**Background**

A builder of motor starters needs a medium voltage vacuum interrupter bottle: a sealed single-pole switch. Three stand side by side in each 7.2 kV contactor. The contactor supplies the drive, the opening and contact springs and the working stop. A failed bottle is unbolted and replaced, never repaired.

**Goals**

- Carry 400 A continuously at 50 Hz, losing at most 15 W.
- Break 8.5 kA.
- Withstand a 60 kV impulse when open, type-tested to IEC 62271-106.
- Work over a stroke of 4 to 6 mm for one million operations.
- Rest closed when left free, pressing shut with 50 to 150 N over the whole stroke. The contactor adds 200 N when closed.
- Stay tight if a fitter pulls the loose moving terminal as far as it will go.

**Constraints**

- Volume: 20,000 bottles a year.
- Fixed terminal: flat face with an M8 thread, tightened to 8 N m on a busbar. The bottle hangs from it.
- Moving terminal: flat face with an M10 thread, tightened to 10 N m, with flats for a 16 mm spanner. The seal must survive the full torque if the fitter forgets the spanner.
- Screws enter either terminal by up to 12 mm.
- At most 150 mm between terminal faces, 70 mm in diameter and 1 kg.
- At least 55 mm of insulating surface between live ends outside.
- Clean indoor enclosure with barriers between poles, up to 1,000 m altitude.
- The maker builds vacuum tubes. Furnace capacity allows one vacuum run per bottle.

## Design

**What the ratings ask of the inside**

Breaking 8.5 kA means a peak of 8.5 × √2 = 12 kA. A vacuum arc between plain discs stays spread out to roughly 9 kA, then narrows and melts one spot. The contacts must therefore keep a narrow arc moving.

Closed, the contacts carry 400 A under about 300 N: 200 N from the contactor and the rest from the bottle. Open, they hold 60 kV over as little as 4 mm, a mean of 15 kV/mm, so every live edge near the gap needs a radius.

**A short ceramic between two deep cups**

Bellows, stems and contacts need 114.6 mm between the end faces. One choice is a ceramic tube of nearly that length with flat metal ends. The surface path needs only 55 mm, so the extra ceramic would add about 95 g net for nothing, and flat ends are stiff where metal and ceramic shrink differently.

I choose a 64 mm alumina tube between two stainless 304L cups, 56 mm across and 25 mm deep. From 780 °C, where the filler sets, steel shrinks about 0.2 mm more in radius than alumina (27.5 mm × 10 µm/m·K × 760 K). A 1 mm cup wall brazed on its edge can yield by that much.

The diameter builds up from the middle: 32 mm contacts, 6.2 mm of vacuum, a 46 mm shield, a 51 mm bore and a 5 mm ceramic wall make 61 mm.

**Moving a stem without a sliding seal**

A sliding seal would leak into a vacuum that nobody can renew. A 316L bellows closes the moving end instead, hydroformed from thin tube: 40 mm outside, 27 mm inside, 13 folds, 0.1 mm wall. At 6 mm each fold moves 0.46 mm.

Air fills the bellows and pushes the stem shut. The mean area is 881 mm², so 881 × 0.101 = 89 N. The bellows is fitted at 42 mm against a free 43 mm, which adds an estimated 3 N closed and 21 N at 6 mm open.

**Contacts that steer the arc**

Plain discs lose at 12 kA peak. Coils behind the contacts would spread the arc with an axial field, but they lengthen the current path and add brazed pieces. Four spiral slots in each disc do the work by steering current along the arms, which drives the arc round the rim.

The contacts are copper with chromium, pressed and sintered to shape. They touch only on a raised 17 mm land, backed by the 22 mm head of each stem, so the closing blow bypasses the arms. After its edge radii the land's flat runs from 10 to 16 mm diameter: 122 mm², or 3.3 A/mm². Both faces are alike, so one part serves both poles and the arms mirror each other across the gap.

**Keeping metal vapour off the ceramic**

A shield tied to one pole would put the whole gap voltage between itself and the other pole. Clamping it between two ceramics adds vacuum seams. I let it float: a 304L tube whose two rolled beads grip a rib in the bore. The rib's flanks aim at one point on the axis, so the shield slides along them as it outgrows the ceramic in the furnace and grips again when cold. Its curled rims stay 5.3 mm from the contacts at a 6 mm gap.

A second shield, a drawn hood on the moving stem, covers the inner end of the bellows.

**Twist and overtravel**

A twisted bellows fails, so the moving stem has two long flats running in a double-D guide. The guide is glass-filled PPS, injection moulded, with its 24 mm sleeve broached parallel. Play on the flats is 0.05 mm, or 0.3° each way.

Torque goes from the flats through the guide's octagon to a stainless 304 retainer, then through six spot welds to the cup. At 10 N m on a 48 mm circle each weld takes 10,000 / 24 / 6 = 69 N.

The flats end 7.5 mm from the guide's sleeve. That stops an overpulled stem with the bellows at 34.5 mm, 0.80 of its free length. The 1.5 mm beyond the working stroke is room for the tolerance of the brazed stack.

**Copper all the way through**

Both stems are oxygen-free copper, turned from bar, with blind threads so that no hole crosses the vacuum wall. The M8 thread is 14 mm deep and the M10 is 16 mm. The densest terminal face is the moving one: 160 mm², 2.5 A/mm². Only the outer ends are silver plated.

**One furnace run**

Eight seams close and join the bottle, each with its own bought silver-copper ring. Spigots, seats and collars centre the flat ones. The two rings under the cup rims are corrugated. Until they melt, they leave about 4 × 0.25 × π × 55 = 170 mm² open, through which the furnace pumps the bottle out. The same run then seals it.

The drawn pieces are pressed from sheet, with bottom radii the sheet can follow and holes pierced after forming. Their brazed seams are nickel plated, because this filler does not wet bare stainless. The ceramic is pressed, fired, ground on its ends, glazed and metallised. A getter ring and the labels are bought.

**Order of assembly**

1. Spot weld the getter into the fixed cup. Bead and curl the vapour shield inside the ceramic.
2. Stack in a jig, fixed end down: fixed cup, fixed stem, two contacts, moving stem, ceramic, bellows shield, bellows, moving cup, with a ring in each seam.
3. Weight the stack, pump out and braze at about 820 °C. Cool slowly.
4. Plate the terminals.
5. Press the guide into the retainer, grease it, slide both on and spot weld from outside.
6. Condition at high voltage, test and label.

**Check against the brief**

- 400 A, 15 W: to be tested. I estimate 60 µΩ, so 400² × 60 µΩ = 10 W, mostly at the touching spots.
- 8.5 kA breaking: to be tested.
- 60 kV impulse: to be type-tested to IEC 62271-106, at 4 mm as well as 6 mm. This is a weak spot. There are no end shields, and I estimate 3.8 kV/mm in the air right beside the live seal, where air breaks down at roughly 3 kV/mm. Both ends need shields, which aren't in the model yet, and the field must be worked out again before the test.
- Stroke of 4 to 6 mm: met at nominal size, where the stem can travel 7.5 mm. At the worst tolerance of the stack I estimate 6.4 mm, which still covers the stroke, but those tolerances must be added up piece by piece before release.
- One million operations: to be tested. I estimate a bellows stress amplitude of 120 MPa at 6 mm, on top of a steady 170 MPa from the air. The fold roots take a slight set on the first stroke.
- Closing force of 50 to 150 N: met, about 92 N closed and 110 N at 6 mm; at 1,000 m altitude about 10 N less.
- Overpull: to be tested. The stop is right at nominal size, but a sleeve 0.2 mm too short, or flats 0.2 mm too long, squeezes the bellows below 0.80. Either the two errors together stay within 0.1 mm, or the sleeve must grow, which costs travel.
- Terminals: met for threads, screw depth (14 and 16 mm for 12 mm screws) and the 16 mm flats.
- Torque without a spanner: to be tested. I estimate 0.8° of twist at 10 N m; the shear that this puts in the bellows' folds is still to be calculated.
- Fixed terminal torque: met. Even the whole 8 N m puts only about 4 MPa of shear on the stem's brazed shoulder, and annealed copper yields at about 30 MPa in tension, or 17 MPa in shear. The fixed stem's own flats are 4 mm long, too short for an ordinary spanner, so friction on the busbar holds it.
- Size: met, 136.1 mm between terminal faces closed, 142.1 mm open (limit 150 mm), and 61.2 mm over the labels (limit 70 mm).
- Mass: met, 0.87 kg of the 1 kg allowed.
- Outside surface path: met, about 65.6 mm against 55 mm.
- One vacuum run: met.
- 20,000 a year: to be tested on the furnace's real batch size.

design.py (build123d, millimetres) builds the pieces and their assembly, and ends with product, the parts list, where each made piece names the folder of its shop programs. Its other words: bodies: what moves as one, the first standing still; joins: how the copies of a body hold; joints: a tree, each at 0 in the pose drawn; holds_by: the pair that keeps a setting, or hand, or load; stops: copies that meet at the end of a range; springs: their two ends; order: each copy with the way it comes from, and how far; show: about six seconds of the product at work; stands: false if it is held, hung or bolted down; mounted: what a wall, door or bench holds; set: formed after fitting; part_of: the larger machine; carries: the load of its use; yearly: how many are made in a year; spec: the ratings, loads, sizes and flows of such a product; tools: tool points with their payload; fills: oil, gas, sand, potting or vacuum in a vessel, not drawn.

FILE: design.py
from math import cos, radians, sin, tan

from build123d import *


# Vacuum interrupter for a contactor, 7.2 kV, 400 A. Each piece is drawn about its own z axis.
STROKE, OVERTRAVEL = 6, 1.5  # the widest working gap, and the room beyond it for the tolerance of the brazed stack
TRAVEL = STROKE + OVERTRAVEL
ROLL = -20

# Insulator; a rib in its bore carries the vapour shield. Both flanks aim at one point of the axis,
# so that the shield slides along them as it grows in the furnace, and comes back tight.
CERAMIC_D, CERAMIC_L, CERAMIC_CHAMFER = 61, 64, 1
CERAMIC_BORE, BORE_CHAMFER = 51, 0.3
RIB_BORE, RIB_FLANK, RIB_R = 47, 80, 0.3
RIB_FOOT = CERAMIC_BORE / tan(radians(RIB_FLANK))

# End cups
CUP_D, CUP_L, CUP_R = 56, 25, 3
CUP_T = 1
DRAWN_PLAY = 0.3  # on the diameter, where one drawn piece slips over another

# Braze rings. Those under the cups come corrugated: the bottle is pumped out through their waves, which then melt flat.
SEAL_OD, SEAL_ID, SEAL_T = 58.2, 52.4, 0.3
SEAL_WAVES, SEAL_WAVE_H = 12, 0.5
FOIL_T = 0.1  # of the flat rings in all other seams
BRAZE_GAP = 0.1  # on the diameter of a brazed seat

# Stems; each terminal has an ISO 261 coarse thread (diameter, pitch, depth) and flats of an ISO 691 width.
# A spanner holds the moving stem while its rod is tightened; the fixed stem is held by its face's friction on the busbar.
FIXED_D, FIXED_OUT, FIXED_AF, FIXED_FLAT_L = 22, 8, 19, 4
FIXED_SEAT, BAND_L = 23, 2  # the brazed seat stands out of the cup, and its step stops the filler
MOVING_SEAT, MOVING_OUT, MOVING_AF = 19, 13.5, 16
MOVING_D = MOVING_SEAT - BRAZE_GAP
FLAT_PLAY = 0.05  # of the flats in spanner and guide
FIXED_THREAD = (8, 1.25, 14)  # M8 for the busbar, 8 N m
MOVING_THREAD = (10, 1.5, 16)  # M10 for the drive rod, 10 N m
PILOT_PITCHES, DRILL_POINT = 3, 140  # drilled beyond the thread
MOUTH, EDGE = 0.3, 0.3  # chamfer on the thread's mouth; broken edges
BODY_D, BODY_L, BODY_R = 27, 25, 2  # the fixed stem's thick part inside its cup; the radius of both stems' live edges
HEAD_D = 22  # the end of each stem that backs its contact

# Contacts, alike on both faces, so that their spiral arms mirror each other across the gap.
# They touch on a raised ring, the land, which the stem's head backs all over; the arms stand back and carry only the arc.
CONTACT_D, CONTACT_T, CONTACT_R = 32, 6, 0.8
LAND_D, LAND_H, LAND_R = 17, 0.8, 0.5
RECESS_D, RECESS_DEPTH = 9, 1.5  # centres it on the stem's spigot
SLOTS, SLOT_W, TIP_R = 4, 2, 1.1
SLOT_PATH = [(10.5, 0), (11.5, 25), (12.5, 50)]  # radius and angle along the arc, to where it runs straight out

# Bellows: each end slips over a collar, drawn in the moving cup and in the bellows shield, and laps flat on the floor round it
BELLOWS_OD, BELLOWS_ID, BELLOWS_L = 40, 27, 42
BELLOWS_FREE, BELLOWS_FOLDS, BELLOWS_PLY = 43, 13, 0.1
COLLAR_D, COLLAR_H, COLLAR_R = BELLOWS_ID - BRAZE_GAP, 4, 1

# Shields and getter. The vapour shield touches only the insulator, so it floats at half the voltage.
SHIELD_T = 0.8
HOOD_D, HOOD_L, HOOD_R = 45, 12, 2.4  # bellows shield
SHIELD_D, SHIELD_L, CURL_R, CURL_ANGLE, BEAD_R = 46, 30, 2, 270, 1.6  # vapour shield
GETTER_OD, GETTER_ID, GETTER_T = 48, 34, 0.4

# Retainer
RETAINER_T = 0.8
RETAINER_D, RETAINER_L = CUP_D + DRAWN_PLAY + 2 * RETAINER_T, 6
STEP_D, STEP_H, STEP_R = 40, 3.4, 1.2
WELDS, WELD_CIRCLE, WELD_START, WELD_D, WELD_DENT = 6, 48, 10, 3, 0.15

# Guide; its bore is broached parallel in the sleeve, and greased.
# In flange and octagon the bore widens outward, since the press fit in the retainer closes it there
OCTAGON_AF, OCTAGON_H, OCTAGON_LEAD = 28.5, 1.6, 0.3
OCTAGON_TIGHT = 0.1  # pressed into the retainer's hole, led in by its chamfer
VENT_W, VENT_SPAN = 4, 21.5
FLANGE_D, SLEEVE_SEAT, SLEEVE_L, SLEEVE_VENT_SPAN = 34, 22.8, 24, 19
CORED_ID, CORED_OD, CORED_DEPTH, CORED_R, CORED_DRAFT = 25, 30, 1.8, 0.8, 10
GUIDE_PLAY = 0.1  # on the stem, and of the sleeve's root in the cup's hole
DRAFT, FINE_DRAFT = 1, 0.5
SLEEVE_D, GUIDE_H = SLEEVE_SEAT - GUIDE_PLAY, STEP_H + OCTAGON_H

# Blank labels: length round the ceramic and width; angle of the first edge from the top; place along the axis
LABEL_T, LABEL_R = 0.1, 1.5
RATING_LABEL, RATING_ROLL, AT_RATING = (95, 25), -35, 44
BARCODE_LABEL, BARCODE_ROLL, AT_BARCODE = (30, 8), 46, 6
TEST_LABEL, TEST_ROLL, AT_TEST = (12.5, 6.5), 21, 7

# Places along the axis, from the insulator's moving end toward the fixed end
AT_GAP = 40  # where the contacts meet
AT_RIB = AT_GAP - STROKE / 2
AT_MOVING_END, AT_FIXED_END = -SEAL_T - CUP_L, CERAMIC_L + SEAL_T + CUP_L
AT_MOVING_TIP, AT_FIXED_TIP = AT_MOVING_END - MOVING_OUT, AT_FIXED_END + FIXED_OUT
AT_MOVING_HEAD, AT_FIXED_HEAD = AT_GAP - CONTACT_T - FOIL_T, AT_GAP + CONTACT_T + FOIL_T
AT_BELLOWS = AT_MOVING_END + CUP_T + FOIL_T
AT_HOOD = AT_BELLOWS + BELLOWS_L + FOIL_T + SHIELD_T
AT_MOVING_SHOULDER, AT_FIXED_SHOULDER = AT_HOOD - COLLAR_H + FOIL_T, AT_FIXED_END - CUP_T - FOIL_T

# The stems' steps from the terminal face: diameter, length, radius of the far edge.
# The ends of the long flats meet the guide before the bellows is crushed.
SPIGOT = (RECESS_D - BRAZE_GAP, RECESS_DEPTH, EDGE)
FIXED_STEM = dict(af=FIXED_AF - FLAT_PLAY, flat_l=FIXED_FLAT_L, thread=FIXED_THREAD, steps=[
    (FIXED_D, FIXED_OUT - BAND_L, 0), (FIXED_SEAT - BRAZE_GAP, BAND_L + CUP_T + FOIL_T, 0), (BODY_D, BODY_L, BODY_R),
    (HEAD_D, AT_FIXED_SHOULDER - BODY_L - AT_FIXED_HEAD, BODY_R), SPIGOT])
MOVING_STEM = dict(af=MOVING_AF - FLAT_PLAY, flat_l=MOVING_OUT + SLEEVE_L + TRAVEL, thread=MOVING_THREAD, steps=[
    (MOVING_D, AT_MOVING_SHOULDER - AT_MOVING_TIP, 0), (HEAD_D, AT_MOVING_HEAD - AT_MOVING_SHOULDER, BODY_R), SPIGOT])


def collared(corners, radii, thickness):
    """The same shell with the bellows' collar drawn up from its floor."""
    bore_r = COLLAR_D / 2 - thickness
    return [(0, COLLAR_H), (bore_r, COLLAR_H), (bore_r, 0), *corners[1:]], [COLLAR_R, COLLAR_R + thickness, *radii], thickness


# Drawn pieces: corners (r, z) of the outer face from the axis to the rim, their radii, and the sheet
FIXED_CUP = ([(0, 0), (CUP_D / 2, 0), (CUP_D / 2, CUP_L)], [CUP_R], CUP_T)
MOVING_CUP = collared(*FIXED_CUP)
HOOD = collared([(0, 0), (HOOD_D / 2, 0), (HOOD_D / 2, HOOD_L)], [HOOD_R], SHIELD_T)
RETAINER = ([(0, 0), (STEP_D / 2, 0), (STEP_D / 2, STEP_H), (RETAINER_D / 2, STEP_H), (RETAINER_D / 2, STEP_H + RETAINER_L)],
            [STEP_R + RETAINER_T, STEP_R, CUP_R], RETAINER_T)

# Braze rings: outside, bore, thickness. A seat, spigot or collar centres each flat one.
CUP_RING = (SEAL_OD, SEAL_ID, SEAL_T)
STEM_RING = (BODY_D, FIXED_SEAT, FOIL_T)
CONTACT_RING = (LAND_D, RECESS_D, FOIL_T)
HOOD_RING = (HEAD_D, MOVING_SEAT, FOIL_T)
BELLOWS_RING = (BELLOWS_OD, BELLOWS_ID + 2 * COLLAR_R, FOIL_T)

UP = (Align.CENTER, Align.CENTER, Align.MIN)


def drawn_shell(corners, radii, thickness, hole=0):
    with BuildPart() as shell:
        with BuildSketch(Plane.XZ):
            with BuildLine():
                FilletPolyline(corners, radius=radii)
                offset(amount=thickness, side=Side.LEFT)
            make_face()
        revolve(axis=Axis.Z)
        if hole:
            Hole(hole / 2)
    return shell.part


def stem(steps, af, flat_l, thread):
    size, pitch, depth = thread
    pilot_r, pilot_l = (size - pitch) / 2, depth + PILOT_PITCHES * pitch
    with BuildPart() as rod:
        end = Plane.XY
        for d, length, radius in steps:
            with BuildSketch(end):
                Circle(d / 2)
            extrude(amount=length)
            if radius:
                fillet(rod.edges().sort_by(Axis.Z)[-1], radius)
            end = end.offset(length)
        chamfer(rod.edges().sort_by(Axis.Z)[0], EDGE)
        with GridLocations(af + HEAD_D, 0, 2, 1):
            Box(HEAD_D, HEAD_D, flat_l, align=UP, mode=Mode.SUBTRACT)
        with Locations(-Plane.XY):
            CounterSinkHole(size / 2, size / 2 + MOUTH, depth, counter_sink_angle=90)
            Hole(pilot_r, pilot_l)
        with Locations((0, 0, pilot_l)):
            Cone(pilot_r, 0, pilot_r / tan(radians(DRILL_POINT / 2)), align=UP, mode=Mode.SUBTRACT)
    return rod.part


def tube(outer, inner, length):
    with BuildPart() as part:
        Cylinder(outer / 2, length, align=UP)
        Hole(inner / 2)
    return part.part


def label(length, width):
    arc = length / radians(CERAMIC_D / 2)
    with BuildPart() as film:
        with BuildSketch(Plane.XZ):
            with Locations(((CERAMIC_D + LABEL_T) / 2, 0)):
                Rectangle(LABEL_T, width)
        revolve(axis=Axis.Z, revolution_arc=arc)
        fillet(film.edges().sort_by(SortBy.LENGTH)[:4], LABEL_R)
    return film.part


def flange_hollow():
    with BuildPart() as hollow:
        with BuildSketch(Plane.XZ):
            with Locations((CORED_ID / 2, 0)):
                Trapezoid((CORED_OD - CORED_ID) / 2, CORED_DEPTH, 90 - CORED_DRAFT, align=(Align.MIN, Align.MIN))
            fillet(vertices().group_by(Axis.Y)[-1], CORED_R)
        revolve(axis=Axis.Z)
    return hollow.part


def double_d(stock=0):
    """The guide's bore, which keeps the stem from twisting the bellows."""
    with BuildSketch() as bore:
        Circle((MOVING_D + GUIDE_PLAY) / 2 - stock)
        Rectangle(MOVING_AF - 2 * stock, SLEEVE_D, mode=Mode.INTERSECT)
    return bore.sketch


def guide_body():
    """The guide without its sleeve's bore; the bellows breathes through the two grooves."""
    with BuildPart() as body:
        with BuildSketch():
            Circle(FLANGE_D / 2)
        extrude(amount=STEP_H, taper=DRAFT)
        with BuildSketch(Plane.XY.offset(STEP_H)):
            RegularPolygon((OCTAGON_AF + OCTAGON_TIGHT) / 2, 8, major_radius=False, rotation=22.5)
        extrude(amount=OCTAGON_H, taper=FINE_DRAFT)
        chamfer(body.edges().group_by(Axis.Z)[-1], OCTAGON_LEAD)
        add(flange_hollow(), mode=Mode.SUBTRACT)
        with BuildSketch():
            Circle(SLEEVE_D / 2)
        extrude(amount=-SLEEVE_L, taper=FINE_DRAFT)
        fillet(body.edges(Select.LAST).sort_by(Axis.Z)[-1], CORED_R)
        extrude(double_d(), amount=GUIDE_H, taper=-DRAFT, mode=Mode.SUBTRACT)
        for span, depth in [(VENT_SPAN, GUIDE_H), (SLEEVE_VENT_SPAN, -SLEEVE_L)]:
            with BuildSketch():
                SlotOverall(span, VENT_W)
            extrude(amount=depth, taper=-FINE_DRAFT, mode=Mode.SUBTRACT)
    return body.part


def weld_spots():
    # The dents that the welding electrodes leave in the retainer are coined by its die
    with BuildPart() as spots:
        with BuildSketch(Plane.XY.offset(STEP_H)):
            with PolarLocations(WELD_CIRCLE / 2, WELDS, WELD_START):
                Circle(WELD_D / 2)
        extrude(amount=WELD_DENT)
    return spots.part


def make_insulator():
    with BuildPart() as insulator:
        add(tube(CERAMIC_D, CERAMIC_BORE, CERAMIC_L))
        chamfer(insulator.edges().filter_by(GeomType.CIRCLE).group_by(SortBy.RADIUS)[0], BORE_CHAMFER)
        chamfer(insulator.edges().filter_by(GeomType.CIRCLE).group_by(SortBy.RADIUS)[-1], CERAMIC_CHAMFER)
        with BuildSketch(Plane.XZ):
            with Locations((CERAMIC_BORE / 2, AT_RIB)):
                Trapezoid(RIB_FOOT, (CERAMIC_BORE - RIB_BORE) / 2, RIB_FLANK, rotation=90, align=(Align.CENTER, Align.MIN))
        revolve(axis=Axis.Z)
        fillet(insulator.edges(Select.LAST).filter_by(GeomType.CIRCLE), RIB_R)
    return insulator.part


def make_fixed_cup():
    return drawn_shell(*FIXED_CUP, hole=FIXED_SEAT)


def make_moving_cup():
    return drawn_shell(*MOVING_CUP, hole=SLEEVE_SEAT)


def make_vapour_shield():
    """A bead grips each flank of the insulator's rib; both rims are curled in, so that no cut edge stands in the field."""
    wall_r = SHIELD_D / 2
    waist = wall_r / tan(radians(RIB_FLANK)) - SHIELD_T * tan(radians(RIB_FLANK / 2))
    with BuildPart() as shield:
        with BuildSketch(Plane.XZ):
            with BuildLine():
                wall = Line((wall_r, 0), (wall_r, waist))
                for radius, angle in [(SHIELD_T, -RIB_FLANK), (BEAD_R, 2 * RIB_FLANK), (SHIELD_T, -RIB_FLANK)]:
                    wall = JernArc(wall @ 1, wall % 1, radius, angle)
                wall = Line(wall @ 1, (wall_r, SHIELD_L / 2 - CURL_R))
                JernArc(wall @ 1, wall % 1, CURL_R, CURL_ANGLE)
                offset(amount=SHIELD_T, side=Side.LEFT)
            make_face()
        revolve(axis=Axis.Z)
        mirror(about=Plane.XY)
    return shield.part


def make_bellows_shield():
    return drawn_shell(*HOOD, hole=MOVING_SEAT)


def make_fixed_stem():
    return stem(**FIXED_STEM)


def make_moving_stem():
    return stem(**MOVING_STEM)


def make_contact():
    path = Edge.make_three_point_arc(*[Vector(r, 0).rotate(Axis.Z, angle) for r, angle in SLOT_PATH])
    knee_r, knee_angle = SLOT_PATH[-1]
    with BuildPart() as contact:
        with BuildSketch(Plane.XY.offset(LAND_H)):
            Circle(CONTACT_D / 2)
            with PolarLocations(0, SLOTS):
                SlotArc(path, SLOT_W, mode=Mode.SUBTRACT)
            with PolarLocations(knee_r, SLOTS, knee_angle):
                Rectangle(CONTACT_D / 2, SLOT_W, align=(Align.MIN, Align.CENTER), mode=Mode.SUBTRACT)
            fillet(vertices().filter_by(lambda corner: Vector(corner).length > knee_r + SLOT_W / 4), TIP_R)
        extrude(amount=CONTACT_T - 2 * LAND_H)
        fillet(contact.edges().filter_by(Plane.XY), CONTACT_R)
        Cylinder(LAND_D / 2, CONTACT_T, align=UP)
        with Locations(-Plane.XY, Plane.XY.offset(CONTACT_T)):
            Hole(RECESS_D / 2, RECESS_DEPTH)
        rims = contact.edges().group_by(Axis.Z)
        fillet(rims[0] + rims[-1], LAND_R)
    return contact.part


def make_bellows():
    # The room that its thin folds and their flat end lips take
    return tube(BELLOWS_OD, BELLOWS_ID, BELLOWS_L)


def make_getter():
    return tube(GETTER_OD, GETTER_ID, GETTER_T)


def make_cup_braze_ring():
    return tube(*CUP_RING)


def make_stem_braze_ring():
    return tube(*STEM_RING)


def make_contact_braze_ring():
    return tube(*CONTACT_RING)


def make_shield_braze_ring():
    return tube(*HOOD_RING)


def make_bellows_braze_ring():
    return tube(*BELLOWS_RING)


def make_guide():
    with BuildPart() as guide:
        add(guide_body())
        extrude(double_d(), amount=-SLEEVE_L, mode=Mode.SUBTRACT)
    return guide.part


def make_retainer():
    with BuildPart() as retainer:
        add(drawn_shell(*RETAINER))
        with BuildSketch():
            RegularPolygon(OCTAGON_AF / 2, 8, major_radius=False, rotation=22.5)
        extrude(amount=RETAINER_T, mode=Mode.SUBTRACT)
        add(weld_spots(), mode=Mode.SUBTRACT)
    return retainer.part


def make_rating_label():
    return label(*RATING_LABEL)


def make_barcode_label():
    return label(*BARCODE_LABEL)


def make_test_label():
    return label(*TEST_LABEL)


def axis_point(place):
    return [0, place, CERAMIC_D / 2]


def on_axis(place, flip=False, roll=ROLL):
    """A piece's z points to the fixed end, or to the moving end if flipped; its x lies roll degrees from the top."""
    across = (sin(radians(roll)), 0, cos(radians(roll)))
    return Location(Plane(axis_point(place), x_dir=across, z_dir=(0, -1 if flip else 1, 0)))


if __name__ == "__main__":
    contact, cup_braze_ring = make_contact(), make_cup_braze_ring()
    contact_braze_ring, bellows_braze_ring = make_contact_braze_ring(), make_bellows_braze_ring()
    assembly = Compound(children=[
        on_axis(0) * make_insulator(),  # Insulator-1
        on_axis(AT_FIXED_END, flip=True) * make_fixed_cup(),  # Fixed cup-1
        on_axis(AT_FIXED_TIP, flip=True) * make_fixed_stem(),  # Fixed stem-1
        on_axis(AT_FIXED_SHOULDER) * make_stem_braze_ring(),  # Stem braze ring-1
        on_axis(AT_FIXED_END - CUP_T, flip=True) * make_getter(),  # Getter-1
        on_axis(AT_GAP) * contact,  # Contact-1
        on_axis(AT_GAP - CONTACT_T) * contact,  # Contact-2
        on_axis(AT_GAP + CONTACT_T) * contact_braze_ring,  # Contact braze ring-1
        on_axis(AT_MOVING_HEAD) * contact_braze_ring,  # Contact braze ring-2
        on_axis(AT_RIB) * make_vapour_shield(),  # Vapour shield-1
        on_axis(AT_MOVING_TIP) * make_moving_stem(),  # Moving stem-1
        on_axis(AT_MOVING_SHOULDER - FOIL_T) * make_shield_braze_ring(),  # Shield braze ring-1
        on_axis(AT_HOOD, flip=True) * make_bellows_shield(),  # Bellows shield-1
        on_axis(AT_BELLOWS) * make_bellows(),  # Bellows-1
        on_axis(AT_BELLOWS + BELLOWS_L) * bellows_braze_ring,  # Bellows braze ring-1
        on_axis(AT_BELLOWS - FOIL_T) * bellows_braze_ring,  # Bellows braze ring-2
        on_axis(AT_MOVING_END) * make_moving_cup(),  # Moving cup-1
        on_axis(CERAMIC_L) * cup_braze_ring,  # Cup braze ring-1
        on_axis(-SEAL_T) * cup_braze_ring,  # Cup braze ring-2
        on_axis(AT_MOVING_END, flip=True) * make_guide(),  # Guide-1
        on_axis(AT_MOVING_END - STEP_H - RETAINER_T) * make_retainer(),  # Retainer-1
        on_axis(AT_RATING, roll=RATING_ROLL) * make_rating_label(),  # Rating label-1
        on_axis(AT_BARCODE, roll=BARCODE_ROLL) * make_barcode_label(),  # Barcode label-1
        on_axis(AT_TEST, roll=TEST_ROLL) * make_test_label(),  # Test label-1
    ])

FIXED_SIDE, MOVING_SIDE = [0, 1, 0], [0, -1, 0]
FILM = {"material": "polyester film", "finish": "white plastic", "flexible": True}
FILLER = {"material": "silver-copper 72/28", "finish": "silver"}
PREFORM = "braze washer, ISO 17672 Ag 272 V1, %g x %g x %g"  # the vacuum grade of the eutectic, which melts at 780 C
product = {
    "name": "Vacuum interrupter 7.2 kV 400 A",
    "yearly": 20000,
    "part_of": "vacuum contactor",
    "pieces": {
        "Insulator": {"folder": "insulator", "material": "ceramic Al2O3", "finish": "white glaze"},
        "Fixed cup": {"folder": "fixed_cup", "material": "stainless steel 304L", "finish": "stainless steel"},
        "Moving cup": {"folder": "moving_cup", "material": "stainless steel 304L", "finish": "stainless steel"},
        # Only the outer ends of the stems are silvered; in the vacuum they are bare copper
        "Fixed stem": {"folder": "fixed_stem", "material": "copper OFHC", "finish": "silver"},
        "Moving stem": {"folder": "moving_stem", "material": "copper OFHC", "finish": "silver", "inside": "copper"},
        "Contact": {"folder": "contact", "material": "copper-chromium contact", "finish": "copper"},
        "Vapour shield": {"folder": "vapour_shield", "material": "stainless steel 304L", "finish": "stainless steel", "set": True},
        "Bellows shield": {"folder": "bellows_shield", "material": "stainless steel 304L", "finish": "stainless steel"},
        "Bellows": {"folder": "bellows", "material": "stainless steel 316L", "finish": "stainless steel"},
        # Each ring is drawn flat in its seam, without the fillets that it melts into
        "Cup braze ring": {"bought": PREFORM % CUP_RING + f", corrugated, {SEAL_WAVES} waves {SEAL_WAVE_H} high", **FILLER},
        "Stem braze ring": {"bought": PREFORM % STEM_RING, **FILLER},
        "Contact braze ring": {"bought": PREFORM % CONTACT_RING, **FILLER},
        "Shield braze ring": {"bought": PREFORM % HOOD_RING, **FILLER},
        "Bellows braze ring": {"bought": PREFORM % BELLOWS_RING, **FILLER},
        "Guide": {"folder": "guide", "material": "PPS-GF40", "finish": "#2e3034 plastic"},
        "Retainer": {"folder": "retainer", "material": "stainless steel 304", "finish": "stainless steel"},
        "Rating label": {"bought": "self-adhesive label %g x %g" % RATING_LABEL, **FILM},
        "Barcode label": {"bought": "self-adhesive label %g x %g" % BARCODE_LABEL, **FILM},
        "Test label": {"bought": "self-adhesive label %g x %g" % TEST_LABEL, **FILM},
        "Getter": {"bought": f"getter ring, Zr-V-Fe on stainless strip, {GETTER_OD} x {GETTER_ID} x {GETTER_T}",
                   "material": "stainless steel 304", "finish": "stainless steel", "grams": 3},  # the material is its carrier's
    },
    "bodies": {"bottle": ["Insulator-1"],
               "stem": ["Moving stem-1", "Contact-2", "Contact braze ring-2", "Bellows shield-1", "Shield braze ring-1", "Bellows braze ring-1"]},
    "joins": [
        # Each ring is brazed to the piece on either side of it; the seam of the bellows to its moving ring stands under springs
        *[[ring, piece, "braze"] for ring, *sides in [
            ("Stem braze ring-1", "Fixed stem-1", "Fixed cup-1"), ("Shield braze ring-1", "Moving stem-1", "Bellows shield-1"),
            ("Contact braze ring-1", "Contact-1", "Fixed stem-1"), ("Contact braze ring-2", "Contact-2", "Moving stem-1"),
            ("Cup braze ring-1", "Fixed cup-1", "Insulator-1"), ("Cup braze ring-2", "Moving cup-1", "Insulator-1"),
            ("Bellows braze ring-1", "Bellows shield-1"), ("Bellows braze ring-2", "Bellows-1", "Moving cup-1")] for piece in sides],
        # The filler runs on into the seat beside each ring
        ["Contact-1", "Fixed stem-1", "braze"], ["Fixed stem-1", "Fixed cup-1", "braze"], ["Bellows-1", "Moving cup-1", "braze"],
        ["Bellows shield-1", "Moving stem-1", "braze"], ["Contact-2", "Moving stem-1", "braze"],
        ["Vapour shield-1", "Insulator-1", "crimp"], ["Guide-1", "Retainer-1", "press"],
        # Resistance spot welds; the retainer's are made from outside with twin electrodes
        ["Getter-1", "Fixed cup-1", "weld"], ["Retainer-1", "Moving cup-1", "weld"],
        *[[f"{kind} label-1", "Insulator-1", "glue"] for kind in ("Rating", "Barcode", "Test")],
    ],
    # The air holds the contacts shut; the contactor's drive rod pulls them open
    "joints": [{"name": "open", "type": "slide", "on": "bottle", "moves": "stem", "at": axis_point(AT_MOVING_END),
                "axis": MOVING_SIDE, "range": [0, TRAVEL], "holds_by": "load"}],
    # The contactor's own stop sets the working gap; the guide only catches a stem that is pulled too far
    "stops": [{"joint": "open", "at": 0, "between": ["Contact-2", "Contact-1"]},
              {"joint": "open", "at": TRAVEL, "between": ["Moving stem-1", "Guide-1"]}],
    "springs": [{"copy": "Bellows-1", "from": ["bottle", axis_point(AT_BELLOWS)], "to": ["stem", axis_point(AT_BELLOWS + BELLOWS_L)]}],
    "fills": [{"in": "Insulator-1", "of": "vacuum", "litres": 0.16}],
    "order": [
        {"group": "insulator", "steps": [
            {"put": ["Insulator-1"]},
            {"put": ["Vapour shield-1"], "from": FIXED_SIDE, "travel": 60}]},
        # Stacked fixed end down, so that each piece lies on the one before, in a jig that centres cups, cup rings, insulator
        # and moving stem from outside. Under a weight, it is pumped out and brazed shut in one furnace run at 820 C.
        {"group": "envelope", "steps": [
            {"put": ["Fixed cup-1"]},
            *[{"put": [copy], "from": MOVING_SIDE, "travel": 30 + 15 * layer} for layer, copy in enumerate([
                "Getter-1", "Stem braze ring-1", "Fixed stem-1", "Contact braze ring-1", "Contact-1", "Contact-2", "Contact braze ring-2",
                "Moving stem-1", "Cup braze ring-1", "@insulator", "Shield braze ring-1", "Bellows shield-1",
                "Bellows braze ring-1", "Bellows-1", "Bellows braze ring-2", "Cup braze ring-2", "Moving cup-1"])]]},
        {"group": "guide", "steps": [
            {"put": ["Guide-1"]},
            {"put": ["Retainer-1"], "from": MOVING_SIDE, "travel": 25}]},
        {"put": ["@envelope"]},
        {"put": ["@guide"], "from": MOVING_SIDE, "travel": 300},
        {"put": ["Rating label-1", "Barcode label-1", "Test label-1"], "from": [1, 0, 0.6], "travel": 40},
    ],
    "show": [{"move": {"open": place}, "seconds": seconds} for place, seconds in [(STROKE, 1.2), (0, 0.8)] * 3],
    "carries": [{"on": ["Moving stem-1"], "newtons": 300, "way": FIXED_SIDE}],  # the contactor's wipe spring and the air
    "stands": False,
    "mounted": ["Fixed stem-1"],  # the contactor also steadies the moving end
    "spec": {"volts": 7200, "amps": 400, "hz": 50, "ka": 8.5, "bil_kv": 60, "watts_lost": 10, "grams": 870,
             "cooling": "AN",  # the heat reaches the air through the stems and the contactor's bars
             "size": [CERAMIC_D, AT_FIXED_TIP - AT_MOVING_TIP, CERAMIC_D],
             "mates": [["Fixed stem-1", "M8"], ["Moving stem-1", "M10"]],
             "swap": {"pull": [0, 0, 1], "grip": "Insulator-1", "release": "terminal bolts", "live": False, "tools": True}},
}
